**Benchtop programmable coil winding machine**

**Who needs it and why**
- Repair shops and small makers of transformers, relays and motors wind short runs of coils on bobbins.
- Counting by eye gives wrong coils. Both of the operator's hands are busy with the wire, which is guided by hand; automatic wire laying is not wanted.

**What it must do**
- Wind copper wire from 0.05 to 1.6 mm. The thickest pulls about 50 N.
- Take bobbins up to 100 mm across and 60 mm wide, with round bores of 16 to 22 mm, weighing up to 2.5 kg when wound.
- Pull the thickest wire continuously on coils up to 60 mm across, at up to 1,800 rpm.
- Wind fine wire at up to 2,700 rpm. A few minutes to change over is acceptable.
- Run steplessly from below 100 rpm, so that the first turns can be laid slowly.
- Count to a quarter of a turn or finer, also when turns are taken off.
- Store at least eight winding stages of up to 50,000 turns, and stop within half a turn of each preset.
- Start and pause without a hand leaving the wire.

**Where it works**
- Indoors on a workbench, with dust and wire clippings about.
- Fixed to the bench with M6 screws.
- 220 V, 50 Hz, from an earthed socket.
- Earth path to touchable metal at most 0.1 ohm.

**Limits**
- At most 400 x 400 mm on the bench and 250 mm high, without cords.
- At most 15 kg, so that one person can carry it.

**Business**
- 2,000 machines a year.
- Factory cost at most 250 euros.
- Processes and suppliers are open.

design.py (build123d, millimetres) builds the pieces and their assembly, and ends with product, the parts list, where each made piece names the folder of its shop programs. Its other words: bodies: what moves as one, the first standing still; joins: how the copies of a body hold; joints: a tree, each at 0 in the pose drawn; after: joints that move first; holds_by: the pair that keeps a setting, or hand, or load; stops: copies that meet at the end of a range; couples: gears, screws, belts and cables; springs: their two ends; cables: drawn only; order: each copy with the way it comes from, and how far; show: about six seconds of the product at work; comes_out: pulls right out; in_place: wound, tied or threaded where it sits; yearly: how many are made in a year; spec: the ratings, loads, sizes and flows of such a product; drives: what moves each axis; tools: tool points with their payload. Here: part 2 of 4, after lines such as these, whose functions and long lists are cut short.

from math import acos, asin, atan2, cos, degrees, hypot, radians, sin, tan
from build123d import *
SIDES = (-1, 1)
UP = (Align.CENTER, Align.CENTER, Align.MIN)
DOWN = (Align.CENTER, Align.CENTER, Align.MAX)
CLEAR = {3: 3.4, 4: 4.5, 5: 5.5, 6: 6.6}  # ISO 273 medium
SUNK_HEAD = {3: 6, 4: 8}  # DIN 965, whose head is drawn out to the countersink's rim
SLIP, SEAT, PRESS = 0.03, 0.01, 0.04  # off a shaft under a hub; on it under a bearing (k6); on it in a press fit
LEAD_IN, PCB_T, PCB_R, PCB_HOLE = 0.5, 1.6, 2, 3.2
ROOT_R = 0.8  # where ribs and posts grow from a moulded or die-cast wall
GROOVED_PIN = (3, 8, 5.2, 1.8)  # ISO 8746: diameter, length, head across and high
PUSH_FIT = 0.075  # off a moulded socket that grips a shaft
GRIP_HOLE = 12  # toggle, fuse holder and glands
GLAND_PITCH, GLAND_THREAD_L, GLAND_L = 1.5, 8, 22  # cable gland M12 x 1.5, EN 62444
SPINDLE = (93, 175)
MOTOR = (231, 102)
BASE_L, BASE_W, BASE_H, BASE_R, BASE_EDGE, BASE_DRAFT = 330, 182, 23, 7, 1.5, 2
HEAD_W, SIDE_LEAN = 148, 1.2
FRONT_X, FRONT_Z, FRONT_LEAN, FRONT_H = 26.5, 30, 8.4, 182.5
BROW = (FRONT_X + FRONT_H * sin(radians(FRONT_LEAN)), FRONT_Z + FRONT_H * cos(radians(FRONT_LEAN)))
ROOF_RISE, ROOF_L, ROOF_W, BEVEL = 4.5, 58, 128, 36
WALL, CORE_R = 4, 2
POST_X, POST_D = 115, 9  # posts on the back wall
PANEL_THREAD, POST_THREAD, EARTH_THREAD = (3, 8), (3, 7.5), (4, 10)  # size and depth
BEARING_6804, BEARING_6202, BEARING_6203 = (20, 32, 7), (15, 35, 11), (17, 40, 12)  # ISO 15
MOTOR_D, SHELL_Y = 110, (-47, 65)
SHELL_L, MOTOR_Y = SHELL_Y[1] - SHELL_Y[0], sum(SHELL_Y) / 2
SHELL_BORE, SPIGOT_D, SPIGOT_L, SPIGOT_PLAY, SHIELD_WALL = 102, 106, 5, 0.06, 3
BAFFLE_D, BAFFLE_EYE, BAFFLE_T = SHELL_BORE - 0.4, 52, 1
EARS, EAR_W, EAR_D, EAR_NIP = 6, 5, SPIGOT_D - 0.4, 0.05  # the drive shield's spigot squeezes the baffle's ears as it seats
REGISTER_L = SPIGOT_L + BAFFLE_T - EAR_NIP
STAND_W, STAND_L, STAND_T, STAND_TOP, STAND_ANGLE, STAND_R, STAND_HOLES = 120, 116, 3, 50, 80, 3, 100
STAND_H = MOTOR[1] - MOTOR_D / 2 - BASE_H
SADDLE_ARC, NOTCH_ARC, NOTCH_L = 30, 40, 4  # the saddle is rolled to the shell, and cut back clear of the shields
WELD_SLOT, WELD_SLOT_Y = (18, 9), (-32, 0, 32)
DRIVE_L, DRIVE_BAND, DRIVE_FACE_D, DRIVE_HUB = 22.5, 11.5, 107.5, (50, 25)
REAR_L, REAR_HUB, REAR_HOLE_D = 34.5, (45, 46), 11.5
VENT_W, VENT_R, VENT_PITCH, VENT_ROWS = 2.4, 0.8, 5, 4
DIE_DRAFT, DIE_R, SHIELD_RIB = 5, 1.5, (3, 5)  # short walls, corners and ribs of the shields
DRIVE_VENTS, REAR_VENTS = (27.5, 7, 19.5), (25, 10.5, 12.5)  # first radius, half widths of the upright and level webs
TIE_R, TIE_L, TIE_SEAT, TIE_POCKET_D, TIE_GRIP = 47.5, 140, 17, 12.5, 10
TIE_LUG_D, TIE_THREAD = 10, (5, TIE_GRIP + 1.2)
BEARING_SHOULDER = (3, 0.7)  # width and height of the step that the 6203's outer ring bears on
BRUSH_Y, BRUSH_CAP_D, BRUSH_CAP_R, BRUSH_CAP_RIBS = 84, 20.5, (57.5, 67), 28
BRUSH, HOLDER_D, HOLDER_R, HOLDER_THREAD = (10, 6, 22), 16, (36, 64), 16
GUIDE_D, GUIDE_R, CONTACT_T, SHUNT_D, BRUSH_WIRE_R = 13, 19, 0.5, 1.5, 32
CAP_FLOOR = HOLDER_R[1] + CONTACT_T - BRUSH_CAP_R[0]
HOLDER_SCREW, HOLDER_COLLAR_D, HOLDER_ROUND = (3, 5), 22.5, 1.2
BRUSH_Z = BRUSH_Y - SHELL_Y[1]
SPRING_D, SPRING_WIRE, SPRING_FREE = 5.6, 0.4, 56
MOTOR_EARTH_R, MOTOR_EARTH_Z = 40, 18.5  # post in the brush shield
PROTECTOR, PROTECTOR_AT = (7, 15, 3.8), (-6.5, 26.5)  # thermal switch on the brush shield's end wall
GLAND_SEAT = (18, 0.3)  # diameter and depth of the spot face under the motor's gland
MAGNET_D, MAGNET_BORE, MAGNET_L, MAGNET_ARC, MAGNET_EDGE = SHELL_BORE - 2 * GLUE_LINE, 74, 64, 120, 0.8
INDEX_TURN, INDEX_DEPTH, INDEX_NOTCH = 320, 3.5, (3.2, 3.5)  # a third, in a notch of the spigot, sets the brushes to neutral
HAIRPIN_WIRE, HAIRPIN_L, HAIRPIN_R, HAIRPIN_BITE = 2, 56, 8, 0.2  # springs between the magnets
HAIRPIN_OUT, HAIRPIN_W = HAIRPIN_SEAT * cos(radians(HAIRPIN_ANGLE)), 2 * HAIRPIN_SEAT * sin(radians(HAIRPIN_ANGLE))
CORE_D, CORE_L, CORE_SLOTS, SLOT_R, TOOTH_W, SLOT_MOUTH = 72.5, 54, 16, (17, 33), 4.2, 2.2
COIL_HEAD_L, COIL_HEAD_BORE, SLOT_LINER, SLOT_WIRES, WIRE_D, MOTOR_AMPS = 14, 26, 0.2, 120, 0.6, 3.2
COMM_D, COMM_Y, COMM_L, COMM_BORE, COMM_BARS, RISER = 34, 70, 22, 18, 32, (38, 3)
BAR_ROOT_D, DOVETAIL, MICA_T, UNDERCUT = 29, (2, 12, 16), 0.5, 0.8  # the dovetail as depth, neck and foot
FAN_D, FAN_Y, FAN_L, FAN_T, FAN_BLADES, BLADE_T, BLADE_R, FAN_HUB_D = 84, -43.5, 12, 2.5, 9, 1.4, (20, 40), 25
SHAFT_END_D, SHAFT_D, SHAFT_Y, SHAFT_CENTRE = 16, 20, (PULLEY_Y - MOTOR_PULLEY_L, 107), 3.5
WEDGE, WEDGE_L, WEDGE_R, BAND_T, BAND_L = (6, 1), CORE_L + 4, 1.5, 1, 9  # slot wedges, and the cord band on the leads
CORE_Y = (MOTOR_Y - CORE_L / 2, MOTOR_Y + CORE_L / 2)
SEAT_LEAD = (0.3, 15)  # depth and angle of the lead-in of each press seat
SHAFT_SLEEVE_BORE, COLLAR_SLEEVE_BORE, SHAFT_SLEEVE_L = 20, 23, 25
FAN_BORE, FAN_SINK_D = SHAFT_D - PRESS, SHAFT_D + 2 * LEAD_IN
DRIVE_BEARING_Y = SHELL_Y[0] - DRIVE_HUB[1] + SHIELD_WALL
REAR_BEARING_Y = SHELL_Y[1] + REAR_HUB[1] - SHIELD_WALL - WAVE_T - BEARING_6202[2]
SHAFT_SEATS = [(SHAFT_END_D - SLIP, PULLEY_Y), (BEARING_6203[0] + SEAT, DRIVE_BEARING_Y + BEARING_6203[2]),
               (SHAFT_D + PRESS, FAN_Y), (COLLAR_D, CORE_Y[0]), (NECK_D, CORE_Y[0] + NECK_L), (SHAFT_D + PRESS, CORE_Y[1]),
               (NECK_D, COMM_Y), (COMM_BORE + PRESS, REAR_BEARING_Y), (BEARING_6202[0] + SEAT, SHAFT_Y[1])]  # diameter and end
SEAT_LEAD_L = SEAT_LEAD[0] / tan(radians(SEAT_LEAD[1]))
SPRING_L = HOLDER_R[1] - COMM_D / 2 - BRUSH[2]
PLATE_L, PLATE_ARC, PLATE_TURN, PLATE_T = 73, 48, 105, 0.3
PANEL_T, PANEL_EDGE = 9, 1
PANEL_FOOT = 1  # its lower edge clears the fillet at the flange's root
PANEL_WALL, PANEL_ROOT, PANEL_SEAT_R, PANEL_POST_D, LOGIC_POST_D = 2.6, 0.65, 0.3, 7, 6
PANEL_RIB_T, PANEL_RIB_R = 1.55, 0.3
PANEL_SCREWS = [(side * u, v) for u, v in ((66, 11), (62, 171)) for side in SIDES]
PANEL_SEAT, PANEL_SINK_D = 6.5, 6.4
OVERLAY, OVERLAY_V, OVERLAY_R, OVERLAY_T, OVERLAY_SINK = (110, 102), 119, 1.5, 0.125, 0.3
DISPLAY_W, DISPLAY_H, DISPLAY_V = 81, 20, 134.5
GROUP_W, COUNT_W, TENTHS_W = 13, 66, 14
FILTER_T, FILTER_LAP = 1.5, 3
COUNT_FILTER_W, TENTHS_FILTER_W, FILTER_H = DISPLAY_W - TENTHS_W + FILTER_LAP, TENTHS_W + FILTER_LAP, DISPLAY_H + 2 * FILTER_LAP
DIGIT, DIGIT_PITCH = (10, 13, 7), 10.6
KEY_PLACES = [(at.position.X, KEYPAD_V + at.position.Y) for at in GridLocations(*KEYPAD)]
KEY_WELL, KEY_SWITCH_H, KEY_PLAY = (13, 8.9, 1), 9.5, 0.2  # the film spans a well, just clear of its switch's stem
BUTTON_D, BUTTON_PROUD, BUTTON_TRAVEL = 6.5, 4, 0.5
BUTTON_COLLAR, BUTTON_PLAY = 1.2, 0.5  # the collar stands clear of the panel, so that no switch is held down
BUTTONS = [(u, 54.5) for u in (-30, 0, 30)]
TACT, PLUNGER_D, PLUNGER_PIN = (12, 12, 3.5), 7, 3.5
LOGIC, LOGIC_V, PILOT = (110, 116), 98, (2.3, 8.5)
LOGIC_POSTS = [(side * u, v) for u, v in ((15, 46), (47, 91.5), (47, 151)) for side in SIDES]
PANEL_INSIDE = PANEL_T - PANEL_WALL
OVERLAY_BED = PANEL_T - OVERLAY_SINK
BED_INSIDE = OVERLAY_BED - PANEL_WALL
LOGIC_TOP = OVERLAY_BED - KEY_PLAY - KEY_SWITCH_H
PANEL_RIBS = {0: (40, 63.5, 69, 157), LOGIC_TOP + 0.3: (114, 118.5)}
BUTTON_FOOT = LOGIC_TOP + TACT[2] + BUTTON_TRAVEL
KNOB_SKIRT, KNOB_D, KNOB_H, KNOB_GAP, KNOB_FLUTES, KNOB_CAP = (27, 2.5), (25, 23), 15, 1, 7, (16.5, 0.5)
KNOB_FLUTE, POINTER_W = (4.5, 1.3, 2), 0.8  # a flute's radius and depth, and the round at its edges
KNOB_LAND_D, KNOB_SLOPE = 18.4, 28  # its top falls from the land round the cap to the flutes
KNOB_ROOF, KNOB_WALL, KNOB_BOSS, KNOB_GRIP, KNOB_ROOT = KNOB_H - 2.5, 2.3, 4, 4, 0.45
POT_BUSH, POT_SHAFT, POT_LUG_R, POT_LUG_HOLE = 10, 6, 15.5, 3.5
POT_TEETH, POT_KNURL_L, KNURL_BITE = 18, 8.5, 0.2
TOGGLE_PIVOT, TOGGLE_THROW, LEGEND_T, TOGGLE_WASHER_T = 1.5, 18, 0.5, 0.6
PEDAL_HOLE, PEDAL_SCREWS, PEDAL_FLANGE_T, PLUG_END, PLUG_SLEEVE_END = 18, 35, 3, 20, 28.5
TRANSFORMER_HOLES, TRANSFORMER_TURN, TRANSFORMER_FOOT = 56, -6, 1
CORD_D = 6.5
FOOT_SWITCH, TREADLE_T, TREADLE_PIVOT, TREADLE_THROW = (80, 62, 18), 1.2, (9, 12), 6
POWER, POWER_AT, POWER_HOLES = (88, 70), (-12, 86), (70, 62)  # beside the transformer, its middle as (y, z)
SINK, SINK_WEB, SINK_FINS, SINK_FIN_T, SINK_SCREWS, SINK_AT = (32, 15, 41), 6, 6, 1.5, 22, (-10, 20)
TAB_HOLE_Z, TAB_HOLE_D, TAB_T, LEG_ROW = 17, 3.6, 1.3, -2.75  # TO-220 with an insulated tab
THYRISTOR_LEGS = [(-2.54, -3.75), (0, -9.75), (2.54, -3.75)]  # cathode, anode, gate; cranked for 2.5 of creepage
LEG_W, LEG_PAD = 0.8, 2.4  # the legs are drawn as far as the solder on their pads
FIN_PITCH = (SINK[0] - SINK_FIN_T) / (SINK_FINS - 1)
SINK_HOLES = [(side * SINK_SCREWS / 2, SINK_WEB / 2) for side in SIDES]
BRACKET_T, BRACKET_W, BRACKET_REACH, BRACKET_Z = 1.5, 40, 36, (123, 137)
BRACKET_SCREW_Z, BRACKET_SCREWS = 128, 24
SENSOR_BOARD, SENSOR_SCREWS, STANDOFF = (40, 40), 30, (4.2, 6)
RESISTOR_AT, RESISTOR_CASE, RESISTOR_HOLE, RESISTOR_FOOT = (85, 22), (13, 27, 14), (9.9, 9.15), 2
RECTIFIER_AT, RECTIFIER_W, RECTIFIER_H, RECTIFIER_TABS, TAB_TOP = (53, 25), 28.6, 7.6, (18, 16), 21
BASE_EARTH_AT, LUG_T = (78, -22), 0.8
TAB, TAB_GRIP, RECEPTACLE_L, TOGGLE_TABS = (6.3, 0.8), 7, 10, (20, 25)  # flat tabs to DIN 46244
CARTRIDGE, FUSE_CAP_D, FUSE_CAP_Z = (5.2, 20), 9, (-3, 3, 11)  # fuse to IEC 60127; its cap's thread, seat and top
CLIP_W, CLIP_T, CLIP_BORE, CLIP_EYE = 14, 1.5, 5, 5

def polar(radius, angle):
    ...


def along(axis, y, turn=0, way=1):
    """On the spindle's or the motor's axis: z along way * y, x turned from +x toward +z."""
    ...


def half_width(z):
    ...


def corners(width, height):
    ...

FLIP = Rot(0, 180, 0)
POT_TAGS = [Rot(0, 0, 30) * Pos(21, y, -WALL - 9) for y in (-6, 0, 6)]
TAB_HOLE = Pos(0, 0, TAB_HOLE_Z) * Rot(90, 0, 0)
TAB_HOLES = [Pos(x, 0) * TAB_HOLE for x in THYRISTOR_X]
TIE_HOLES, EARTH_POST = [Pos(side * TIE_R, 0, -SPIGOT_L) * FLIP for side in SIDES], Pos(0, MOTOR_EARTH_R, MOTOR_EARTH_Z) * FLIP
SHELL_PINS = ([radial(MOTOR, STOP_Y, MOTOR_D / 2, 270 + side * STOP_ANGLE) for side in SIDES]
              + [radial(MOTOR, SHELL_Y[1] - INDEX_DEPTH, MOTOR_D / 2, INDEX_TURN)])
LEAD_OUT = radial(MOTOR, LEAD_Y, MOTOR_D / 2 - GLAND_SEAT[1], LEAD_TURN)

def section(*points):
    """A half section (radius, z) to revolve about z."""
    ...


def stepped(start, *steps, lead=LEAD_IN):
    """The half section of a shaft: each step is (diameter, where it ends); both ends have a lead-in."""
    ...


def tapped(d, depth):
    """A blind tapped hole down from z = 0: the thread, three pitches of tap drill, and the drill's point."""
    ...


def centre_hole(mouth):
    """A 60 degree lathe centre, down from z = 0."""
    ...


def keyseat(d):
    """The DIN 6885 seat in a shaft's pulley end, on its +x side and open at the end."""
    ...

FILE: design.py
# ================================================================ motor
def make_motor_shell():
    """Steel tube that closes the magnets' circuit, with a register for a shield at each end."""
    own = along(MOTOR, MOTOR_Y).inverse()
    with BuildPart() as shell:
        Cylinder(MOTOR_D / 2, SHELL_L)
        chamfer(shell.edges().filter_by(GeomType.CIRCLE), 0.4)
        Hole(SHELL_BORE / 2)
        with Locations(*[(0, 0, side * SHELL_L / 2) for side in SIDES]):
            Hole(SPIGOT_D / 2, REGISTER_L)
        # Spot-faced and tapped M12 x 1.5 for the lead's gland
        with Locations(own * LEAD_OUT):
            Cylinder(GLAND_SEAT[0] / 2, GLAND_L, align=UP, mode=Mode.SUBTRACT)
            Hole(GRIP_HOLE / 2, 6)
        with Locations(*[own * at for at in SHELL_PINS]):
            Hole(GROOVED_PIN[0] / 2, 6)
    return shell.part


def foot_outline():
    """Half of the foot's upper face as (x, z): the end of the saddle's arc, the shoulder and the knee."""
    across, up = polar(MOTOR_D / 2, SADDLE_ARC / 2 - 90)
    rise = STAND_H + MOTOR_D / 2 + up
    height = rise + (STAND_TOP / 2 - across) * tan(radians(SADDLE_ARC / 2))
    return (across, rise), (STAND_TOP / 2, height), (STAND_TOP / 2 + (height - STAND_T) / tan(radians(STAND_ANGLE)), STAND_T)


def make_motor_foot():
    """A hat section of sheet whose saddle squares the shell; it is welded on through three slots."""
    saddle, shoulder, knee = foot_outline()
    with BuildPart() as foot:
        with BuildLine(Plane.XZ) as top:
            RadiusArc((0, STAND_H), saddle, -MOTOR_D / 2)
            FilletPolyline(saddle, shoulder, knee, (STAND_W / 2, STAND_T), radius=(STAND_R + STAND_T, STAND_R))
        with BuildSketch(Plane.YZ):
            with Locations((0, STAND_H - STAND_T / 2)):
                Rectangle(STAND_L, STAND_T)
        sweep(path=top.wire())
        mirror(about=Plane.YZ)
        with Locations(*[along((0, MOTOR[1] - BASE_H), side * STAND_L / 2, 270) for side in SIDES]):
            add(shell_sector(SHELL_BORE / 2, MOTOR_D / 2 + 2 * STAND_T, 2 * NOTCH_L, NOTCH_ARC), mode=Mode.SUBTRACT)
        with GridLocations(STAND_HOLES, STAND_HOLES, 2, 2):
            Hole(CLEAR[6] / 2)
        with BuildSketch(*[Pos(0, y) for y in WELD_SLOT_Y]):
            SlotOverall(*WELD_SLOT, rotation=90)
        extrude(amount=STAND_H + STAND_T, mode=Mode.SUBTRACT)
    return foot.part


def vents(first, upright, level):
    """Four quadrants of concentric arc slots between an upright and a level web."""
    with BuildSketch() as slots:
        for row in reversed(range(VENT_ROWS)):
            Circle(first + row * VENT_PITCH + VENT_W / 2)
            Circle(first + row * VENT_PITCH - VENT_W / 2, mode=Mode.SUBTRACT)
        Rectangle(2 * upright, MOTOR_D, mode=Mode.SUBTRACT)
        Rectangle(MOTOR_D, 2 * level, mode=Mode.SUBTRACT)
        fillet(slots.vertices(), VENT_R)
    return slots.sketch


def shield_ribs(floor, inner, outer):
    """Two ribs that hang from a shield's end wall, behind its upright web."""
    with BuildPart() as ribs:
        with BuildSketch(Plane.XY.offset(floor)):
            with PolarLocations((inner + outer) / 2, 2, 90):
                Rectangle(outer - inner, SHIELD_RIB[0])
        extrude(amount=-SHIELD_RIB[1], taper=DIE_DRAFT)
    return ribs.part


def make_drive_shield():
    """Die casting that carries the 6203 bearing (40 H7); z runs outward from the shell's end."""
    rim, spigot, inside, floor = MOTOR_D / 2, (SPIGOT_D - SPIGOT_PLAY) / 2, SHELL_BORE / 2, DRIVE_L - SHIELD_WALL
    (hub_d, end), (bore, seat_d, width) = DRIVE_HUB, BEARING_6203
    seat, stop, eye = seat_d / 2, end - SHIELD_WALL, bore / 2 + 0.5
    mouth, shoulder, relief = stop - width, seat - BEARING_SHOULDER[0], stop + BEARING_SHOULDER[1]
    with BuildPart() as shield:
        with BuildSketch(Plane.XZ) as half:
            Polygon((inside, -SPIGOT_L), (spigot - LEAD_IN, -SPIGOT_L), (spigot, LEAD_IN - SPIGOT_L), (spigot, 0), (rim, 0),
                    (rim, DRIVE_BAND), (rim - 0.5, DRIVE_BAND), (DRIVE_FACE_D / 2, DRIVE_L), (hub_d / 2 + 0.3, DRIVE_L),
                    (hub_d / 2, end), (eye, end), (eye, relief), (shoulder, relief), (shoulder, stop), (seat, stop),
                    (seat, mouth + LEAD_IN), (seat + LEAD_IN, mouth), (seat + 3, mouth), (seat + 3.5, floor), (inside - 0.8, floor),
                    align=None)
            fillet([v for v in half.vertices() if abs(v.Y - floor) < 0.1 or abs(v.Y - DRIVE_L) < 0.1], DIE_R)
        revolve(axis=Axis.Z)
        # Pads for the tie rods' nuts, sunk in notches at the rim
        with BuildSketch(Plane.XY.offset(TIE_SEAT - SHIELD_WALL)):
            with PolarLocations(TIE_R + 5, 2):
                SlotCenterToCenter(10, TIE_POCKET_D + 5)
            Circle(inside + 0.5, mode=Mode.INTERSECT)
        extrude(amount=DRIVE_L - TIE_SEAT + 0.5, taper=-DIE_DRAFT)
        fillet(shield.edges(Select.NEW), ROOT_R)
        add(shield_ribs(floor, seat + 1, inside + 0.5))
        fillet(shield.edges(Select.NEW), ROOT_R)
        with BuildSketch(Plane.XY.offset(TIE_SEAT)):
            with PolarLocations(TIE_R + 5, 2):
                SlotCenterToCenter(10, TIE_POCKET_D)
        extrude(amount=DRIVE_L - TIE_SEAT, taper=-DIE_DRAFT, mode=Mode.SUBTRACT)
        fillet([edge for edge in shield.faces(Select.LAST).filter_by(Axis.Z).group_by(Axis.Z)[0].edges() if abs(edge.center().X) < inside], ROOT_R)
        with PolarLocations(TIE_R, 2):
            Hole(CLEAR[5] / 2)
        extrude(Pos(0, 0, DRIVE_L) * vents(*DRIVE_VENTS), amount=SHIELD_WALL, dir=(0, 0, -1), taper=DIE_DRAFT, mode=Mode.SUBTRACT)
    return shield.part


def index_notch():
    """Cast in the brush shield's spigot, for the shell's pin."""
    width, depth = INDEX_NOTCH
    with BuildPart() as notch:
        with BuildSketch(Rot(0, 0, -INDEX_TURN) * Pos(SPIGOT_D / 2, 0, depth - SPIGOT_L)):
            Rectangle(GROOVED_PIN[1], width)
        extrude(amount=-depth, taper=-1.5)
        fillet(notch.edges().group_by(Axis.Z)[-1], ROOT_R)
    return notch.part


def brush_shield_casting():
    """The brush shield before its holes are drilled; z runs outward from the shell's end."""
    rim, spigot, inside, floor = MOTOR_D / 2, (SPIGOT_D - SPIGOT_PLAY) / 2, SHELL_BORE / 2, REAR_L - SHIELD_WALL
    hub, end, seat, eye = REAR_HUB[0] / 2, REAR_HUB[1], BEARING_6202[1] / 2, REAR_HOLE_D / 2
    with BuildPart() as shield:
        with BuildSketch(Plane.XZ) as half:
            Polygon((inside, -SPIGOT_L), (spigot - LEAD_IN, -SPIGOT_L), (spigot, LEAD_IN - SPIGOT_L), (spigot, 0), (rim, 0),
                    (rim - 0.6, REAR_L), (hub + 0.4, REAR_L), (hub, end), (eye, end), (eye + 0.3, end - SHIELD_WALL),
                    (seat, end - SHIELD_WALL), (seat, floor + LEAD_IN), (seat + LEAD_IN, floor), (inside - 1, floor), align=None)
            fillet([v for v in half.vertices() if (v.X > TIE_R and v.Y > floor - 0.1) or (v.X > seat and v.Y > end - 0.1)], DIE_R)
            fillet(half.vertices().sort_by_distance((hub, REAR_L, 0))[0], ROOT_R)
        revolve(axis=Axis.Z)
        # Two lugs that take tie rod, brush holder and set screw one above the other, and the earth post
        with BuildSketch(Plane.XY.offset(-SPIGOT_L)):
            with PolarLocations(TIE_R + 5, 2):
                SlotCenterToCenter(10, TIE_LUG_D)
            Circle(inside + 0.5, mode=Mode.INTERSECT)
        extrude(amount=floor + SPIGOT_L, taper=-1.7)
        fillet(shield.edges(Select.NEW), ROOT_R)
        with Locations((0, MOTOR_EARTH_R, MOTOR_EARTH_Z)):
            Cone(POST_D / 2, POST_D / 2 + 0.5, floor - MOTOR_EARTH_Z + 1, align=UP)
        fillet(shield.edges(Select.NEW), ROOT_R)
        add(shield_ribs(floor, hub - 2, inside + 0.5))
        fillet(shield.edges(Select.NEW), ROOT_R)
        extrude(Pos(0, 0, REAR_L) * vents(*REAR_VENTS), amount=SHIELD_WALL, dir=(0, 0, -1), taper=DIE_DRAFT, mode=Mode.SUBTRACT)
        add(index_notch(), mode=Mode.SUBTRACT)
    return shield.part


def make_brush_shield():
    """Die casting that carries the 6202 bearing (35 H7) and both brush holders."""
    with BuildPart() as shield:
        add(brush_shield_casting())
        with Locations(*TIE_HOLES):
            add(tapped(*TIE_THREAD), mode=Mode.SUBTRACT)
        with Locations(EARTH_POST):
            add(tapped(*EARTH_THREAD), mode=Mode.SUBTRACT)
        with Locations(Pos(0, 0, BRUSH_Z) * Rot(0, 90, 0)):
            Hole(HOLDER_D / 2)
        # Set screws lock the holders from the end face
        with Locations((0, 0, BRUSH_Z)):
            with PolarLocations(TIE_R, 2):
                Cylinder(HOLDER_SCREW[0] / 2, REAR_L, align=UP, mode=Mode.SUBTRACT)
    return shield.part


def shell_sector(inner, outer, length, arc):
    """Part of a tube about z, centred on +x."""
    with BuildPart() as sector:
        with BuildSketch(Plane.XZ.rotated((0, 0, -arc / 2))):
            with Locations(((inner + outer) / 2, 0)):
                Rectangle(outer - inner, length)
        revolve(axis=Axis.Z, revolution_arc=arc)
    return sector.part


def make_magnet():
    """Ferrite arc, glued into the shell and magnetised there: north faces the armature above, south below."""
    with BuildPart() as magnet:
        add(shell_sector(MAGNET_BORE / 2, MAGNET_D / 2, MAGNET_L, MAGNET_ARC))
        chamfer(magnet.edges().filter_by(Axis.Z), MAGNET_EDGE)
    return magnet.part


def make_magnet_spring():
    """A hairpin of spring wire; its legs spread against the edges of both magnets and keep them on the shell."""
    x, y = HAIRPIN_L / 2, HAIRPIN_W / 2
    with BuildPart() as spring:
        with BuildLine() as wire:
            FilletPolyline((-x, -y), (x, -y), (x, y), (-x, y), radius=HAIRPIN_R)
        with BuildSketch(Plane((-x, -y, 0), z_dir=(1, 0, 0))):
            Circle(HAIRPIN_WIRE / 2)
        sweep(path=wire.wire())
    return spring.part


def make_thermal_switch():
    """A bimetal disc in an insulated case, with two leads."""
    with BuildPart() as switch:
        Box(*PROTECTOR, align=UP)
        fillet(switch.edges().filter_by(Axis.Y), 1)
    return switch.part


def make_rating_plate():
    """Self-adhesive aluminium label."""
    with BuildPart() as plate:
        add(shell_sector(MOTOR_D / 2, MOTOR_D / 2 + PLATE_T, PLATE_L, PLATE_ARC))
    return plate.part


def make_armature_shaft():
    """Pulley end, the seats of the 6203 and the fan, the collar, then the seats of the core, the commutator and the 6202."""
    # The straight knurls under fan, core and commutator are drawn smooth
    with BuildPart() as shaft:
        revolve(stepped(SHAFT_Y[0], *SHAFT_SEATS, lead=1), Axis.Z)
        # Lead-ins for the fan, which comes from the pulley end, and for core and commutator, which come from the other
        for d, mouth, way in ((SHAFT_D, DRIVE_BEARING_Y + BEARING_6203[2], 1), (SHAFT_D, CORE_Y[1], -1), (COMM_BORE, REAR_BEARING_Y, -1)):
            seat = (d + PRESS) / 2
            revolve(section((seat - SEAT_LEAD[0], mouth), (seat, mouth), (seat, mouth + way * SEAT_LEAD_L)), Axis.Z, mode=Mode.SUBTRACT)
        add(keyseat(SHAFT_END_D), mode=Mode.SUBTRACT)
        with Locations(Pos(0, 0, SHAFT_Y[0]) * FLIP, Pos(0, 0, SHAFT_Y[1])):
            add(centre_hole(SHAFT_CENTRE), mode=Mode.SUBTRACT)
    return shaft.part


def core_slots(liner=0, wedge=0):
    """The slots between parallel-sided teeth, less their insulation and their wedges."""
    half, root, crown = radians(180 / CORE_SLOTS), SLOT_R[0], SLOT_R[1] - wedge
    narrow, wide = (r * tan(half) - TOOTH_W / 2 / cos(half) for r in (root, crown))
    with BuildSketch() as slot:
        Polygon((root, -narrow), (crown, -wide), (crown, wide), (root, narrow), align=None)
        fillet(slot.vertices(), 1.2)
        if liner:
            offset(amount=-liner)
    with BuildSketch() as slots:
        with PolarLocations(0, CORE_SLOTS):
            add(slot.sketch)
    return slots.sketch


def make_armature_core():
    """A stack of 0.5 laminations."""
    with BuildPart() as core:
        with BuildSketch():
            Circle(CORE_D / 2)
            Circle(SHAFT_D / 2, mode=Mode.SUBTRACT)
            add(core_slots(), mode=Mode.SUBTRACT)
            with PolarLocations(CORE_D / 2, CORE_SLOTS):
                Rectangle(10, SLOT_MOUTH, mode=Mode.SUBTRACT)
        extrude(amount=CORE_L / 2, both=True)
    return core.part


def make_armature_winding():
    """The room that the lap winding fills: 120 wires of 0.6 in each slot, two heads, and the leads to the risers."""
    face, head, bore, rim = CORE_L / 2, CORE_L / 2 + COIL_HEAD_L, COIL_HEAD_BORE / 2, SLOT_R[1] - WEDGE[1] - 0.5
    risers, riser = COMM_Y - MOTOR_Y, RISER[0] / 2
    with BuildPart() as winding:
        extrude(core_slots(SLOT_LINER, WEDGE[1]), amount=face, both=True)
        for side in SIDES:
            revolve(section((bore, side * face), (rim, side * face), (rim, side * (head - 7)), (rim - 7, side * head),
                            (bore, side * head)), Axis.Z)
        revolve(section((bore, head), (riser, head), (riser, risers), (riser - 2.5, risers), (bore, face + SHAFT_SLEEVE_L)), Axis.Z)
    return winding.part


def make_slot_wedge():
    """A strip of fibre under the tooth tips, which keeps the wires in their slot."""
    with BuildPart() as wedge:
        with BuildSketch():
            RectangleRounded(WEDGE_L, WEDGE[0], WEDGE_R)
        extrude(amount=WEDGE[1])
    return wedge.part


def make_shaft_sleeve():
    """Insulates the coil head on the commutator's side from the shaft."""
    with BuildPart() as sleeve:
        Cylinder(COIL_HEAD_BORE / 2, SHAFT_SLEEVE_L, align=UP)
        Hole(SHAFT_SLEEVE_BORE / 2)
    return sleeve.part


def make_collar_sleeve():
    """Insulates the coil head on the fan's side from the shaft's collar."""
    with BuildPart() as sleeve:
        Cylinder(COIL_HEAD_BORE / 2, SHAFT_SLEEVE_L, align=UP)
        Hole(COLLAR_SLEEVE_BORE / 2)
    return sleeve.part


def make_fan():
    """Radial blades on a disc. Either way round, they draw air along the armature and throw it over the disc's rim to the vents."""
    hub = FAN_HUB_D / 2
    with BuildPart() as fan:
        with BuildSketch(Plane.XZ) as half:
            Polygon((0, 0), (FAN_D / 2, 0), (FAN_D / 2, FAN_T), (hub, FAN_T), (hub - 0.2, FAN_L), (0, FAN_L), align=None)
            fillet(half.vertices().sort_by_distance((hub, FAN_T, 0))[0], FAN_T / 2)
        revolve(axis=Axis.Z)
        with BuildSketch(Plane.XY.offset(FAN_T)):
            with PolarLocations(sum(BLADE_R) / 2, FAN_BLADES):
                SlotOverall(BLADE_R[1] - BLADE_R[0], BLADE_T)
        extrude(amount=FAN_L - FAN_T, taper=0.8)
        fillet(fan.edges(Select.LAST).group_by(Axis.Z)[0], ROOT_R)
        with Locations((0, 0, FAN_L)):
            CounterSinkHole(FAN_BORE / 2, FAN_SINK_D / 2, counter_sink_angle=90)
    return fan.part


def baffle_outline():
    with BuildSketch() as outline:
        Circle(BAFFLE_D / 2)
        with PolarLocations(EAR_D / 2, EARS):
            Rectangle(EAR_W, EAR_W, align=(Align.MAX, Align.CENTER))
    return outline.sketch


def make_fan_baffle():
    """Lies over the blades' tips, so that the fan draws its air through the motor.

    The drive shield clamps its ears in the shell's register; with the shield off it slides out along the tie rods with the armature.
    """
    with BuildPart() as baffle:
        extrude(baffle_outline(), amount=BAFFLE_T)
        Hole(BAFFLE_EYE / 2)
        with PolarLocations(TIE_R, 2):
            Hole(CLEAR[5] / 2)
    return baffle.part


def make_commutator_bar():
    """A copper wedge on +x, with the riser for two coil ends and a dovetail that holds it in the hub."""
    (depth, neck, foot), root, middle = DOVETAIL, BAR_ROOT_D / 2, COMM_L / 2
    with BuildPart() as bar:
        revolve(section((root, 0), (RISER[0] / 2, 0), (RISER[0] / 2, RISER[1]), (COMM_D / 2, RISER[1]), (COMM_D / 2, COMM_L), (root, COMM_L),
                        (root, middle + neck / 2), (root - depth, middle + foot / 2), (root - depth, middle - foot / 2),
                        (root, middle - neck / 2)).rotate(Axis.Z, -45), Axis.Z, 90)
        for side in SIDES:
            split(bisect_by=Plane.YZ.rotated((0, 0, side * (90 - 180 / COMM_BARS))).offset(MICA_T / 2))
    return bar.part


def make_commutator():
    """The phenolic hub, moulded round the bars; it insulates them from the shaft, and is undercut between them."""
    with BuildPart() as hub:
        Cylinder(COMM_D / 2 - UNDERCUT, COMM_L, align=UP)
        Hole(COMM_BORE / 2)
        chamfer(hub.edges(Select.LAST).filter_by(GeomType.CIRCLE), LEAD_IN)
        bar = make_commutator_bar()
        with PolarLocations(0, COMM_BARS):
            add(bar, mode=Mode.SUBTRACT)
    return hub.part


def make_brush_holder():
    """The phenolic body round the brass guide; z is the distance from the motor's axis."""
    with BuildPart() as holder:
        revolve(stepped(HOLDER_R[0], (HOLDER_D - SLIP, MOTOR_D / 2), (HOLDER_COLLAR_D, BRUSH_CAP_R[0] - CONTACT_T),
                        (HOLDER_THREAD, HOLDER_R[1])), Axis.Z)
        fillet(holder.edges().filter_by(GeomType.CIRCLE).group_by(SortBy.RADIUS)[-1].sort_by(Axis.Z)[-1], HOLDER_ROUND)
        Hole(GUIDE_D / 2, HOLDER_R[1])
    return holder.part


def make_brush_guide():
    """The motor's wire is soldered to its bare inner end; z is the distance from the motor's axis."""
    with BuildPart() as guide:
        with BuildSketch(Plane.XY.offset(GUIDE_R)):
            Circle(GUIDE_D / 2)
            Rectangle(BRUSH[0] + 0.1, BRUSH[1] + 0.1, mode=Mode.SUBTRACT)
        extrude(amount=HOLDER_R[1] - GUIDE_R)
    return guide.part


def make_brush_contact():
    """The cap clamps it on the guide; the brush's copper shunt runs through the spring and is soldered into its hole."""
    with BuildPart() as contact:
        Cylinder(GUIDE_D / 2, CONTACT_T, align=UP)
        Hole(SHUNT_D / 2)
    return contact.part


def make_brush():
    """Bedded to the commutator; z is the distance from the motor's axis."""
    with BuildPart() as brush:
        Box(BRUSH[0], BRUSH[1], COMM_D / 2 + BRUSH[2], align=UP)
        Cylinder(COMM_D / 2, BRUSH[0], rotation=(0, 90, 0), mode=Mode.SUBTRACT)
    return brush.part


def make_brush_spring():
    """The room that the coil fills when it is fitted."""
    with BuildPart() as spring:
        Cylinder(SPRING_D / 2, SPRING_L, align=UP)
        Hole(SPRING_D / 2 - SPRING_WIRE)
    return spring.part


def make_brush_cap():
    height = BRUSH_CAP_R[1] - BRUSH_CAP_R[0]
    with BuildPart() as cap:
        Cylinder(BRUSH_CAP_D / 2, height, align=UP)
        chamfer(cap.edges().sort_by(Axis.Z)[-1], 1)
        with PolarLocations(BRUSH_CAP_D / 2, BRUSH_CAP_RIBS):
            Box(0.8, 0.8, height, rotation=(0, 0, 45), align=UP, mode=Mode.SUBTRACT)
        Hole(HOLDER_THREAD / 2, CAP_FLOOR)
    return cap.part


# ================================================================ front panel; its pieces share the panel's origin
def panel_outline(inset=0):
    """The head's front face: narrower at the top, with the roof's two bevels."""
    foot, top = half_width(FRONT_Z), half_width(BROW[1])
    drop = (top - ROOF_W / 2) * tan(radians(BEVEL))
    with BuildSketch() as outline:
        Polygon((-foot, PANEL_FOOT), (foot, PANEL_FOOT), (top, FRONT_H - drop), (ROOF_W / 2, FRONT_H), (-ROOF_W / 2, FRONT_H),
                (-top, FRONT_H - drop), align=None)
        if inset:
            offset(amount=-inset)
            fillet(outline.vertices(), 2 * PANEL_ROOT)
    return outline.sketch

def make_front_panel():
    """A moulded tray with six cross ribs, painted silver, that carries the logic board on six posts."""
    with BuildPart() as panel:
        extrude(panel_outline(), amount=PANEL_T, taper=1)
        chamfer(panel.edges().group_by(Axis.Z)[-1], PANEL_EDGE)
        extrude(panel_outline(PANEL_WALL), amount=PANEL_INSIDE, taper=1, mode=Mode.SUBTRACT)
        fillet(panel.edges(Select.LAST).group_by(Axis.Z)[-1], PANEL_ROOT)
        # The inside steps back as far as the overlay is sunk
        with BuildSketch(Pos(0, OVERLAY_V, PANEL_INSIDE)):
            Rectangle(OVERLAY[0] + PANEL_WALL, OVERLAY[1] + PANEL_WALL)
        extrude(amount=-OVERLAY_SINK, taper=70)
        for foot, places in PANEL_RIBS.items():
            with BuildSketch(Plane.XY.offset(PANEL_INSIDE)):
                for v in places:
                    with Locations((0, v)):
                        Rectangle(2 * half_width(FRONT_Z + v) - PANEL_WALL, PANEL_RIB_T)
            extrude(amount=foot - PANEL_INSIDE, taper=0.5)
            fillet([edge for edge in panel.edges(Select.NEW) if edge.center().Z > 1], PANEL_RIB_R)
        with GridLocations(LOGIC[0] + HEAD_W, 0, 2, 1):
            Box(HEAD_W, FRONT_H, PANEL_T, align=(Align.CENTER, Align.MIN, Align.MAX), mode=Mode.SUBTRACT)
        with Locations(*PANEL_SCREWS):
            Cone(PANEL_POST_D / 2 - 0.1, PANEL_POST_D / 2, PANEL_INSIDE + 1, align=UP)
            fillet(panel.edges(Select.NEW), PANEL_ROOT)
            with Locations((0, 0, PANEL_SEAT)):
                Cone(PANEL_SINK_D / 2 - 0.1, PANEL_SINK_D / 2, PANEL_T - PANEL_SEAT, align=UP, mode=Mode.SUBTRACT)
            fillet(panel.edges(Select.LAST).group_by(Axis.Z)[0], PANEL_SEAT_R)
            Cone(CLEAR[3] / 2, CLEAR[3] / 2 + 0.1, PANEL_SEAT, align=UP, mode=Mode.SUBTRACT)
        with Locations(*[(*at, LOGIC_TOP) for at in LOGIC_POSTS]):
            Cone(LOGIC_POST_D / 2, LOGIC_POST_D / 2 + 0.15, PANEL_INSIDE - LOGIC_TOP + 1, align=UP)
            fillet(panel.edges(Select.NEW), PANEL_ROOT)
            Cone(PILOT[0] / 2 + 0.05, PILOT[0] / 2 - 0.05, PILOT[1], align=UP, mode=Mode.SUBTRACT)
            fillet(panel.edges(Select.LAST).group_by(Axis.Z)[-1], PANEL_ROOT)
        with Locations(*[(*at, PANEL_INSIDE) for at in BUTTONS]):
            Cone(BUTTON_D / 2 + 0.15, BUTTON_D / 2 + 0.2, PANEL_WALL, align=UP, mode=Mode.SUBTRACT)
        # Bed of the overlay and rebate of the filters, each wider than its piece by the radius at its floor
        for size, v, floor, draft in ((OVERLAY, OVERLAY_V, OVERLAY_BED, 40),
                                      ((COUNT_FILTER_W + TENTHS_FILTER_W, FILTER_H), DISPLAY_V, OVERLAY_BED - FILTER_T, 1)):
            with BuildSketch(Pos(0, v, floor)):
                RectangleRounded(*(side + 2 * PANEL_ROOT for side in size), 1)
            extrude(amount=PANEL_T - floor, taper=-draft, mode=Mode.SUBTRACT)
            fillet(panel.edges(Select.LAST).group_by(Axis.Z)[0], PANEL_ROOT)
        with BuildSketch(Plane.XY.offset(BED_INSIDE)):
            with Locations((0, DISPLAY_V)):
                RectangleRounded(DISPLAY_W, DISPLAY_H, OVERLAY_R)
            with Locations(*KEY_PLACES):
                RectangleRounded(*KEY_WELL)
        extrude(amount=PANEL_WALL, taper=-1, mode=Mode.SUBTRACT)
    return panel.part


def make_overlay():
    """Polyester film, unbroken over the keys: a finger bends it onto the switch below."""
    with BuildPart() as overlay:
        with BuildSketch():
            with Locations((0, OVERLAY_V)):
                RectangleRounded(*OVERLAY, OVERLAY_R)
            for side, width in zip(SIDES, (GROUP_W, COUNT_W)):
                with Locations((side * (DISPLAY_W - width) / 2, DISPLAY_V)):
                    RectangleRounded(width, DISPLAY_H, OVERLAY_R, mode=Mode.SUBTRACT)
        extrude(amount=OVERLAY_T)
    return overlay.part


def make_count_filter():
    """Red, over the group digit and the five digits of the count; its right edge is at x = 0."""
    with BuildPart() as pane:
        Box(COUNT_FILTER_W, FILTER_H, FILTER_T, align=(Align.MAX, Align.CENTER, Align.MIN))
    return pane.part


def make_tenths_filter():
    """Green, over the green digit of the tenths; its left edge is at x = 0."""
    with BuildPart() as pane:
        Box(TENTHS_FILTER_W, FILTER_H, FILTER_T, align=(Align.MIN, Align.CENTER, Align.MIN))
    return pane.part


def make_button():
    """Pushed onto its switch; the collar keeps it behind the panel."""
    collar, top, stem = PANEL_INSIDE - BUTTON_PLAY - BUTTON_FOOT, PANEL_T + BUTTON_PROUD - BUTTON_FOOT, BUTTON_D / 2
    bore, rim = (PLUNGER_PIN - PUSH_FIT) / 2, stem + BUTTON_COLLAR
    with BuildPart() as button:
        revolve(section((bore, 0), (stem - 0.05, 0), (stem, collar - BUTTON_COLLAR), (rim, collar - BUTTON_COLLAR), (rim, collar),
                        (stem, collar), (stem - 0.15, top), (0, top), (0, top - 1.5), (bore - 0.15, top - 1.5), (bore, 3)), Axis.Z)
        fillet(button.edges().sort_by(Axis.Z)[-1], 0.6)
    return button.part


def make_logic_board():
    with BuildPart() as board:
        with BuildSketch():
            with Locations((0, LOGIC_V)):
                RectangleRounded(*LOGIC, PCB_R)
            with Locations(*LOGIC_POSTS):
                Circle(PCB_HOLE / 2, mode=Mode.SUBTRACT)
        extrude(amount=PCB_T)
    return board.part


def make_led_digit():
    """Seven-segment digit, 10 high."""
    with BuildPart() as digit:
        Box(*DIGIT, align=UP)
        with Locations((0, 0, DIGIT[2])):
            with GridLocations(0, 4.8, 1, 3):
                Box(4, 0.9, 0.4, mode=Mode.SUBTRACT)
            with GridLocations(5.4, 4.8, 2, 2):
                Box(0.9, 3.8, 0.4, mode=Mode.SUBTRACT)
    return digit.part


def make_button_switch():
    with BuildPart() as switch:
        Box(*TACT, align=UP)
        with Locations((0, 0, TACT[2])):
            Hole(PLUNGER_D / 2 + 0.05, 2 + BUTTON_TRAVEL)
    return switch.part


def make_switch_plunger():
    with BuildPart() as plunger:
        revolve(stepped(-2 - BUTTON_TRAVEL, (PLUNGER_D, 0), (PLUNGER_PIN, 3), lead=0.2), Axis.Z)
    return plunger.part


# ================================================================ side controls; z = 0 is the wall's outer face
def make_speed_knob():
    """Fluted and skirted, with a pointer groove; cored from below round the boss for the shaft."""
    (foot, top), (skirt, skirt_h) = (d / 2 for d in KNOB_D), KNOB_SKIRT
    bore, grip, crown, (flute, depth, blend) = (POT_SHAFT - KNURL_BITE) / 2, KNOB_ROOF - KNOB_GRIP, KNOB_H - 2, KNOB_FLUTE
    land, fall = KNOB_LAND_D / 2, tan(radians(KNOB_SLOPE))
    brim = Pos(0, top, KNOB_H - (top - land) * fall)
    with BuildPart() as knob:
        for z, size in ((0, 1), (KNOB_H, top / foot)):
            with BuildSketch(Pos(0, 0, z) * Rot(0, 0, 270)) as lobes:
                Circle(size * foot)
                with PolarLocations(size * (foot + flute - depth), KNOB_FLUTES):
                    Circle(size * flute, mode=Mode.SUBTRACT)
                fillet(lobes.vertices(), size * blend)
        loft(ruled=True)
        revolve(section((land, KNOB_H), (foot, KNOB_H), (foot, KNOB_H - (foot - land) * fall)), Axis.Z, mode=Mode.SUBTRACT)
        Cone(skirt / 2, skirt / 2 - 0.1, skirt_h, align=UP)
        fillet(knob.faces().filter_by(Axis.Z).sort_by(Axis.Z)[1].inner_wires().edges(), KNOB_ROOT)
        with Locations(*[brim * Rot(lean, 0, 0) for lean in (degrees(atan2(foot - top, KNOB_H)), -90 - KNOB_SLOPE)]):
            Cylinder(POINTER_W / 2, KNOB_H - skirt_h - 2.2, align=DOWN, mode=Mode.SUBTRACT)
        with BuildSketch(Plane.XZ) as hollow:
            Polygon((0, 0), (foot - KNOB_WALL, 0), (top - KNOB_WALL, crown), (4.8, crown), (4.6, KNOB_BOSS), (0, KNOB_BOSS), align=None)
            fillet(hollow.vertices().group_by(Axis.Y)[-1], ROOT_R)
        revolve(axis=Axis.Z, mode=Mode.SUBTRACT)
        # The shaft's knurl bites into the socket all along
        revolve(section((0, KNOB_BOSS), (bore + LEAD_IN, KNOB_BOSS), (bore + 0.04, KNOB_BOSS + LEAD_IN), (bore, grip), (bore, KNOB_ROOF),
                        (0, KNOB_ROOF)), Axis.Z, mode=Mode.SUBTRACT)
        fillet(knob.edges().filter_by_position(Axis.Z, KNOB_ROOF - 0.01, KNOB_ROOF + 0.01), KNOB_ROOT)
        with Locations((0, 0, KNOB_H)):
            Hole(KNOB_CAP[0] / 2 + KNOB_ROOT, KNOB_CAP[1])
        fillet(knob.edges(Select.LAST).group_by(Axis.Z)[0], KNOB_ROOT)
    return knob.part


def make_knob_cap():
    with BuildPart() as cap:
        Cylinder(KNOB_CAP[0] / 2, KNOB_CAP[1], align=UP)
    return cap.part


def make_potentiometer():
    with BuildPart() as pot:
        revolve(stepped(-WALL - 12, (28, -WALL), (POT_BUSH, 4)), Axis.Z)
        Hole(POT_SHAFT / 2 + 0.03, 10)
        with Locations((0, POT_LUG_R, -WALL)):
            Cylinder(POT_LUG_HOLE / 2 - 0.2, 2, align=UP)
            Box(5, 5, 1, align=DOWN)
        with Locations(*POT_TAGS):
            Box(10, 3, 0.8, align=(Align.MAX, Align.CENTER, Align.CENTER))
    return pot.part


def make_potentiometer_shaft():
    tip = KNOB_GAP + KNOB_ROOF
    with BuildPart() as shaft:
        revolve(stepped(-10, (POT_SHAFT, tip)), Axis.Z)
        with BuildSketch(Plane.XY.offset(tip)):
            with PolarLocations(POT_SHAFT / 2, POT_TEETH):
                RegularPolygon(0.4, 4)
        extrude(amount=-POT_KNURL_L, mode=Mode.SUBTRACT)
    return shaft.part


def make_toggle_switch():
    with BuildPart() as switch:
        with Locations((0, 0, -WALL)):
            Box(15, 29, 17, align=DOWN)
            Cylinder(GRIP_HOLE / 2, WALL + 5.5, align=UP)
            with GridLocations(0, TOGGLE_TABS[0], 1, 2):
                Box(*TAB, TOGGLE_TABS[1], align=DOWN)
        with Locations((0, 0, TOGGLE_PIVOT)):
            Hole(4, 5)
            Cylinder(0.8, 10.4, rotation=(0, 90, 0), mode=Mode.SUBTRACT)
    return switch.part


def make_toggle_lever():
    """Bat handle on a ball, about its pivot."""
    with BuildPart() as lever:
        with BuildSketch(Plane.XZ):
            with BuildLine():
                ball = CenterArc((0, 0), 3.9, -90, 152)
                tip = CenterArc((0, 14), 2.9, 0, 90)
                Line(ball @ 1, tip @ 0)
                Line(tip @ 1, ball @ 0)
            make_face()
        revolve(axis=Axis.Z)
        Cylinder(0.75, 10.2, rotation=(0, 90, 0))
    return lever.part


def make_legend_plate():
    with BuildPart() as plate:
        with BuildSketch():
            RectangleRounded(9.5, 32, 1.5)
            Circle(8.5)
            Circle(GRIP_HOLE / 2 + 0.1, mode=Mode.SUBTRACT)
        extrude(amount=LEGEND_T)
    return plate.part


def make_pedal_socket():
    waist, ear, reach = 13.5, 5, PEDAL_SCREWS / 2
    flank = degrees(acos((waist - ear) / reach))
    (a, b), (c, d) = polar(waist, flank), polar(ear, flank)
    with BuildPart() as socket:
        with BuildSketch():
            Circle(waist)
            with PolarLocations(reach, 2):
                Circle(ear)
                Polygon((a - reach, -b), (c, -d), (c, d), (a - reach, b), align=None)
        extrude(amount=PEDAL_FLANGE_T)
        fillet(socket.edges().group_by(Axis.Z)[-1], 1)
        revolve(stepped(-8, (PEDAL_HOLE - 0.4, 0), (17, 12)), Axis.Z)
        with GridLocations(0, 7, 1, 2):
            Cylinder(1.2, 12, align=DOWN)
        with PolarLocations(reach, 2):
            Hole(CLEAR[3] / 2)
    return socket.part


def make_pedal_plug():
    with BuildPart() as plug:
        revolve(stepped(PEDAL_FLANGE_T, (21.5, 16), (23.5, 18.5), (11.5, PLUG_END)), Axis.Z)
        fillet(plug.edges().filter_by(GeomType.CIRCLE).group_by(SortBy.RADIUS)[-1], 0.8)
        Hole((17 - PRESS) / 2, 12)
        with Locations((0, 0, PLUG_END)):
            Hole(9 / 2, 5)
    return plug.part


# ================================================================ electrics inside the head
def make_power_board():
    with BuildPart() as board:
        with BuildSketch():
            RectangleRounded(*POWER, PCB_R)
            with Locations(*corners(*POWER_HOLES), *[Pos(*SINK_AT) * Pos(*at) for at in SINK_HOLES]):
                Circle(PCB_HOLE / 2, mode=Mode.SUBTRACT)
        extrude(amount=PCB_T)
    return board.part


def sink_profile():
    with BuildSketch() as comb:
        Rectangle(SINK[0], SINK_WEB, align=(Align.CENTER, Align.MIN))
        with GridLocations(FIN_PITCH, 0, SINK_FINS, 1):
            Rectangle(SINK_FIN_T, SINK[1], align=(Align.CENTER, Align.MIN))
        fillet(comb.vertices(), 0.6)
    return comb.sketch


def make_heat_sink():
    """A length of comb profile that stands on the power board; the thyristors lie against y = 0."""
    with BuildPart() as sink:
        extrude(sink_profile(), amount=SINK[2])
        with Locations(*[Pos(*at) * FLIP for at in SINK_HOLES]):
            add(tapped(*POST_THREAD), mode=Mode.SUBTRACT)
        with Locations(*TAB_HOLES):
            Hole(3 / 2, SINK_WEB + 1)
    return sink.part


def make_thyristor():
    """TO-220 on its three legs; a ceramic plate inside insulates its tab to 2,500 V. The heat sink's face is y = 0."""
    behind = (Align.CENTER, Align.MAX, Align.MIN)
    with BuildPart() as thyristor:
        with Locations((0, 0, 4)):
            Box(10, TAB_T, 16, align=behind)
            Box(10, 4.5, 9, align=behind)
        for x, y in THYRISTOR_LEGS:
            with BuildSketch(Plane.YZ.offset(x)):
                with Locations((LEG_ROW, 3), (y, 1)):
                    Rectangle(0.5, 2)
                with Locations(((LEG_ROW + y) / 2, 2)):
                    Rectangle(LEG_ROW - y + 0.5, 0.5)
            extrude(amount=LEG_W / 2, both=True)
        with Locations(*THYRISTOR_LEGS):
            Cone(LEG_PAD / 2, LEG_PAD / 4, LEG_PAD / 4, align=UP)
        with Locations(TAB_HOLE):
            Hole(TAB_HOLE_D / 2)
    return thyristor.part


def make_sensor_bracket():
    """An angle of sheet; its origin is the outer corner of the bend."""
    drop, t = BRACKET_Z[1] - BRACKET_Z[0], BRACKET_T
    with BuildPart() as bracket:
        with BuildSketch(Plane.XZ) as angle:
            Polygon((0, 0), (-BRACKET_REACH, 0), (-BRACKET_REACH, -t), (-t, -t), (-t, -drop), (0, -drop), align=None)
            fillet(angle.vertices().sort_by_distance((-t, -t, 0))[0], t)
            fillet(angle.vertices().sort_by_distance((0, 0, 0))[0], 2 * t)
        extrude(amount=BRACKET_W / 2, both=True)
        with Locations((SPINDLE[0] - POST_X, 0)):
            with GridLocations(0, SENSOR_SCREWS, 1, 2):
                Hole(STANDOFF[0] / 2)
        with Locations(Pos(0, 0, BRACKET_SCREW_Z - BRACKET_Z[1]) * Rot(0, 90, 0)):
            with GridLocations(0, BRACKET_SCREWS, 1, 2):
                Hole(CLEAR[3] / 2)
    return bracket.part


def make_sensor_board():
    with BuildPart() as board:
        with BuildSketch():
            RectangleRounded(*SENSOR_BOARD, PCB_R)
            with GridLocations(0, SENSOR_SCREWS, 1, 2):
                Circle(PCB_HOLE / 2, mode=Mode.SUBTRACT)
        extrude(amount=PCB_T)
    return board.part


def make_light_fork():
    with BuildPart() as fork:
        Box(6.4, 13.4, 10.8, align=UP)
        with Locations((0, 0, 2.8)):
            Box(6.4, 5, 8, align=UP, mode=Mode.SUBTRACT)
    return fork.part


def make_transformer():
    """EI 41 core in a strap with two feet, and its bobbin."""
    with BuildPart() as transformer:
        with BuildSketch():
            RectangleRounded(17, TRANSFORMER_HOLES + 9, 3)
            with GridLocations(0, TRANSFORMER_HOLES, 1, 2):
                Circle(CLEAR[3] / 2, mode=Mode.SUBTRACT)
        extrude(amount=TRANSFORMER_FOOT)
        Box(17, 43, 35, align=UP)
        with BuildSketch(Plane.XY.offset(7.5)):
            RectangleRounded(32, 27, 4)
        extrude(amount=20)
    return transformer.part


def make_brake_resistor():
    """Wire-wound, in a ribbed aluminium case with two feet."""
    with BuildPart() as resistor:
        Box(*RESISTOR_CASE, align=UP)
        with Locations((0, 0, RESISTOR_CASE[2])):
            with GridLocations(3, 0, 4, 1):
                Box(1.2, RESISTOR_CASE[1], 2, mode=Mode.SUBTRACT)
        with Locations((0, 0, RESISTOR_CASE[2] / 2)):
            Cylinder(1.2, 46, rotation=(90, 0, 0))
        with Locations(*[(side * RESISTOR_HOLE[0], side * RESISTOR_HOLE[1]) for side in SIDES]):
            Box(8, 8.7, RESISTOR_FOOT, align=UP)
            Hole(CLEAR[3] / 2)
    return resistor.part


def make_rectifier():
    """Bridge in a moulded, insulated case, with four 6.3 tabs; the base cools it."""
    with BuildPart() as rectifier:
        with BuildSketch():
            RectangleRounded(RECTIFIER_W, RECTIFIER_W, 3)
        extrude(amount=RECTIFIER_H)
        with Locations(*corners(*RECTIFIER_TABS)):
            Box(*TAB, TAB_TOP, align=UP)
        Hole(5.2 / 2)
    return rectifier.part


def make_fuse_holder():
    with BuildPart() as holder:
        revolve(stepped(-26, (10.5, -10), (GRIP_HOLE, 0), (15.5, FUSE_CAP_Z[1])), Axis.Z)
        with GridLocations(0, 6, 1, 2):
            Box(4, 0.8, 31, align=DOWN)
        with Locations((0, 0, FUSE_CAP_Z[1])):
            CounterBoreHole(CARTRIDGE[0] / 2 + 0.1, FUSE_CAP_D / 2, FUSE_CAP_Z[1] - FUSE_CAP_Z[0] + 1.5, CARTRIDGE[1])
    return holder.part


def make_fuse_cap():
    """Fluted; it draws the fuse out with it."""
    tip, seat, top = FUSE_CAP_Z
    with BuildPart() as cap:
        revolve(stepped(tip, (FUSE_CAP_D, seat), (13, top)), Axis.Z)
        Hole(CARTRIDGE[0] / 2 + 0.05, seat)
        with PolarLocations(7, 12):
            Cylinder(1, top, align=UP, mode=Mode.SUBTRACT)
    return cap.part


def make_fuse():
    d, length = CARTRIDGE
    with BuildPart() as fuse:
        revolve(stepped(-length, (d, 5 - length), (d - 0.4, -5), (d, 0), lead=0.3), Axis.Z)
    return fuse.part


def make_receptacle():
    """Insulated, for a 6.3 tab whose tip is at z = 0; the wire is crimped into its barrel."""
    with BuildPart() as receptacle:
        with BuildSketch(Plane.XY.offset(-TAB_GRIP)):
            RectangleRounded(9, 4.4, 1.2)
        extrude(amount=TAB_GRIP + 2)
        Cylinder(2, RECEPTACLE_L, align=UP)
        Box(*TAB, TAB_GRIP, align=DOWN, mode=Mode.SUBTRACT)
    return receptacle.part


def make_cable_clip():
    """A split eye round the x axis, on a self-adhesive pad."""
    with BuildPart() as clip:
        with BuildSketch(Plane.XY.offset(-CLIP_EYE)):
            RectangleRounded(CLIP_W, CLIP_W, 2)
        extrude(amount=CLIP_T)
        with BuildSketch(Plane.YZ):
            Circle(CLIP_BORE / 2 + CLIP_T)
            Circle(CLIP_BORE / 2, mode=Mode.SUBTRACT)
            Rectangle(1, CLIP_BORE, align=(Align.CENTER, Align.MIN), mode=Mode.SUBTRACT)
        extrude(amount=2, both=True)
    return clip.part


def make_gland():
    """M12 x 1.5, drawn with its seal open; its nut closes it on cords of 3 to 6.5."""
    with BuildPart() as gland:
        revolve(stepped(-GLAND_THREAD_L, (GRIP_HOLE, 5.5), (16.7, 17), (14, GLAND_L)), Axis.Z)
        extrude(hexagon(15), amount=3.5)
        Hole(CORD_D / 2)
    return gland.part


def make_earth_lug():
    """M4 ring terminal, its barrel bent upright."""
    with BuildPart() as lug:
        with BuildSketch():
            Circle(4)
            Rectangle(8, 3, align=(Align.MIN, Align.CENTER))
            Circle(4.3 / 2, mode=Mode.SUBTRACT)
        extrude(amount=LUG_T)
        with Locations((8, 0)):
            Cylinder(1.8, 7, align=UP)
    return lug.part


def make_mains_plug():
    """Moulded three-pin plug, lying on the bench; the cord enters at x = 0."""
    with BuildPart() as plug:
        with BuildSketch() as body:
            Polygon((0, -6), (14, -7), (26, -17), (36, -17), (36, 17), (26, 17), (14, 7), (0, 6), align=None)
            fillet(body.vertices(), 2)
        extrude(amount=26)
        with Locations(*[Pos(36, 0, 11) * Rot(a, 0, 0) * Pos(0, 0, r) for a, r in ((0, 10.3), (120, 7.9), (240, 7.9))]):
            Box(18, 1.5, 6.3, align=(Align.MIN, Align.CENTER, Align.CENTER))
    return plug.part


def make_foot_switch():
    """The case round the microswitch and its return spring; the cord enters at x = 0."""
    length, width, height = FOOT_SWITCH
    with BuildPart() as case:
        with BuildSketch():
            RectangleRounded(length, width, 5, align=(Align.MIN, Align.CENTER))
        extrude(amount=height)
        fillet(case.edges().group_by(Axis.Z)[-1], 2)
        with Locations((TREADLE_PIVOT[0], 0, TREADLE_PIVOT[1])):
            Cylinder(2, width + 4 * TREADLE_T, rotation=(90, 0, 0))
    return case.part


def make_treadle():
    """The foot switch's ribbed cover, about its pivot."""
    (length, width, height), (x, z) = FOOT_SWITCH, TREADLE_PIVOT
    with BuildPart() as treadle:
        with BuildSketch(Pos(length / 2 - x, 0, height - z + TREADLE_T)):
            RectangleRounded(length + 6 * TREADLE_T, width + 2.5 * TREADLE_T, 7)
        extrude(amount=-z)
        fillet(treadle.edges().group_by(Axis.Z)[-1], 2.5)
        offset(amount=-TREADLE_T, openings=treadle.faces().sort_by(Axis.Z)[0])
        split(bisect_by=Plane.YZ.offset(-4))
        with Locations((0, 0, height - z - 2)):
            Box(x, 2 * width, height, align=(Align.MAX, Align.CENTER, Align.MIN), mode=Mode.SUBTRACT)
        with Locations((length / 2, 0, height - z + TREADLE_T)):
            with GridLocations(7, 0, 8, 1):
                Box(3, width - 12, 1, align=UP)
        with Locations(Rot(90, 0, 0)):
            Hole(2.1)
    return treadle.part


# ================================================================ fasteners
def cross_recess(d):
    """A cross recess for a screw of that size, down from z = 0."""
    with BuildPart() as recess:
        Cone(0.2 * d, 0.55 * d, 0.5 * d, align=DOWN)
        with GridLocations(1.24 * d, 1.24 * d, 2, 2):
            Box(d, d, 2 * d, mode=Mode.SUBTRACT)
    return recess.part


def hexagon(across_flats):
    with BuildSketch() as outline:
        RegularPolygon(across_flats / 2, 6, major_radius=False)
    return outline.sketch


def make_pan_screw(d, length):
    """ISO 7045, and the tapping screw with the same head."""
    head, height = {2.9: (5.5, 2.4), 3: (5.6, 2.4), 4: (8, 3.1)}[d]
    with BuildPart() as screw:
        Cylinder(head / 2, height, align=UP)
        fillet(screw.edges().sort_by(Axis.Z)[-1], 0.55 * height)
        Cylinder(d / 2, length, align=DOWN)
        with Locations((0, 0, height)):
            add(cross_recess(0.9 * d), mode=Mode.SUBTRACT)
    return screw.part


def make_sunk_screw(d, length):
    """DIN 965; the length includes the head."""
    head = SUNK_HEAD[d] / 2
    with BuildPart() as screw:
        revolve(section((0, 0), (head, 0), (d / 2, d / 2 - head), (d / 2, -length), (0, -length)), Axis.Z)
        add(cross_recess(d), mode=Mode.SUBTRACT)
    return screw.part


def make_socket_screw(length):
    """ISO 4762 M5."""
    with BuildPart() as screw:
        revolve(stepped(-length, (5, 0), (8.5, 5)), Axis.Z)
        extrude(Pos(0, 0, 5) * hexagon(4), amount=-2.75, mode=Mode.SUBTRACT)
    return screw.part


def make_set_screw(d, length):
    """ISO 4026."""
    with BuildPart() as screw:
        revolve(stepped(-length, (d, 0), lead=0.4), Axis.Z)
        extrude(hexagon(d / 2), amount=-2, mode=Mode.SUBTRACT)
    return screw.part
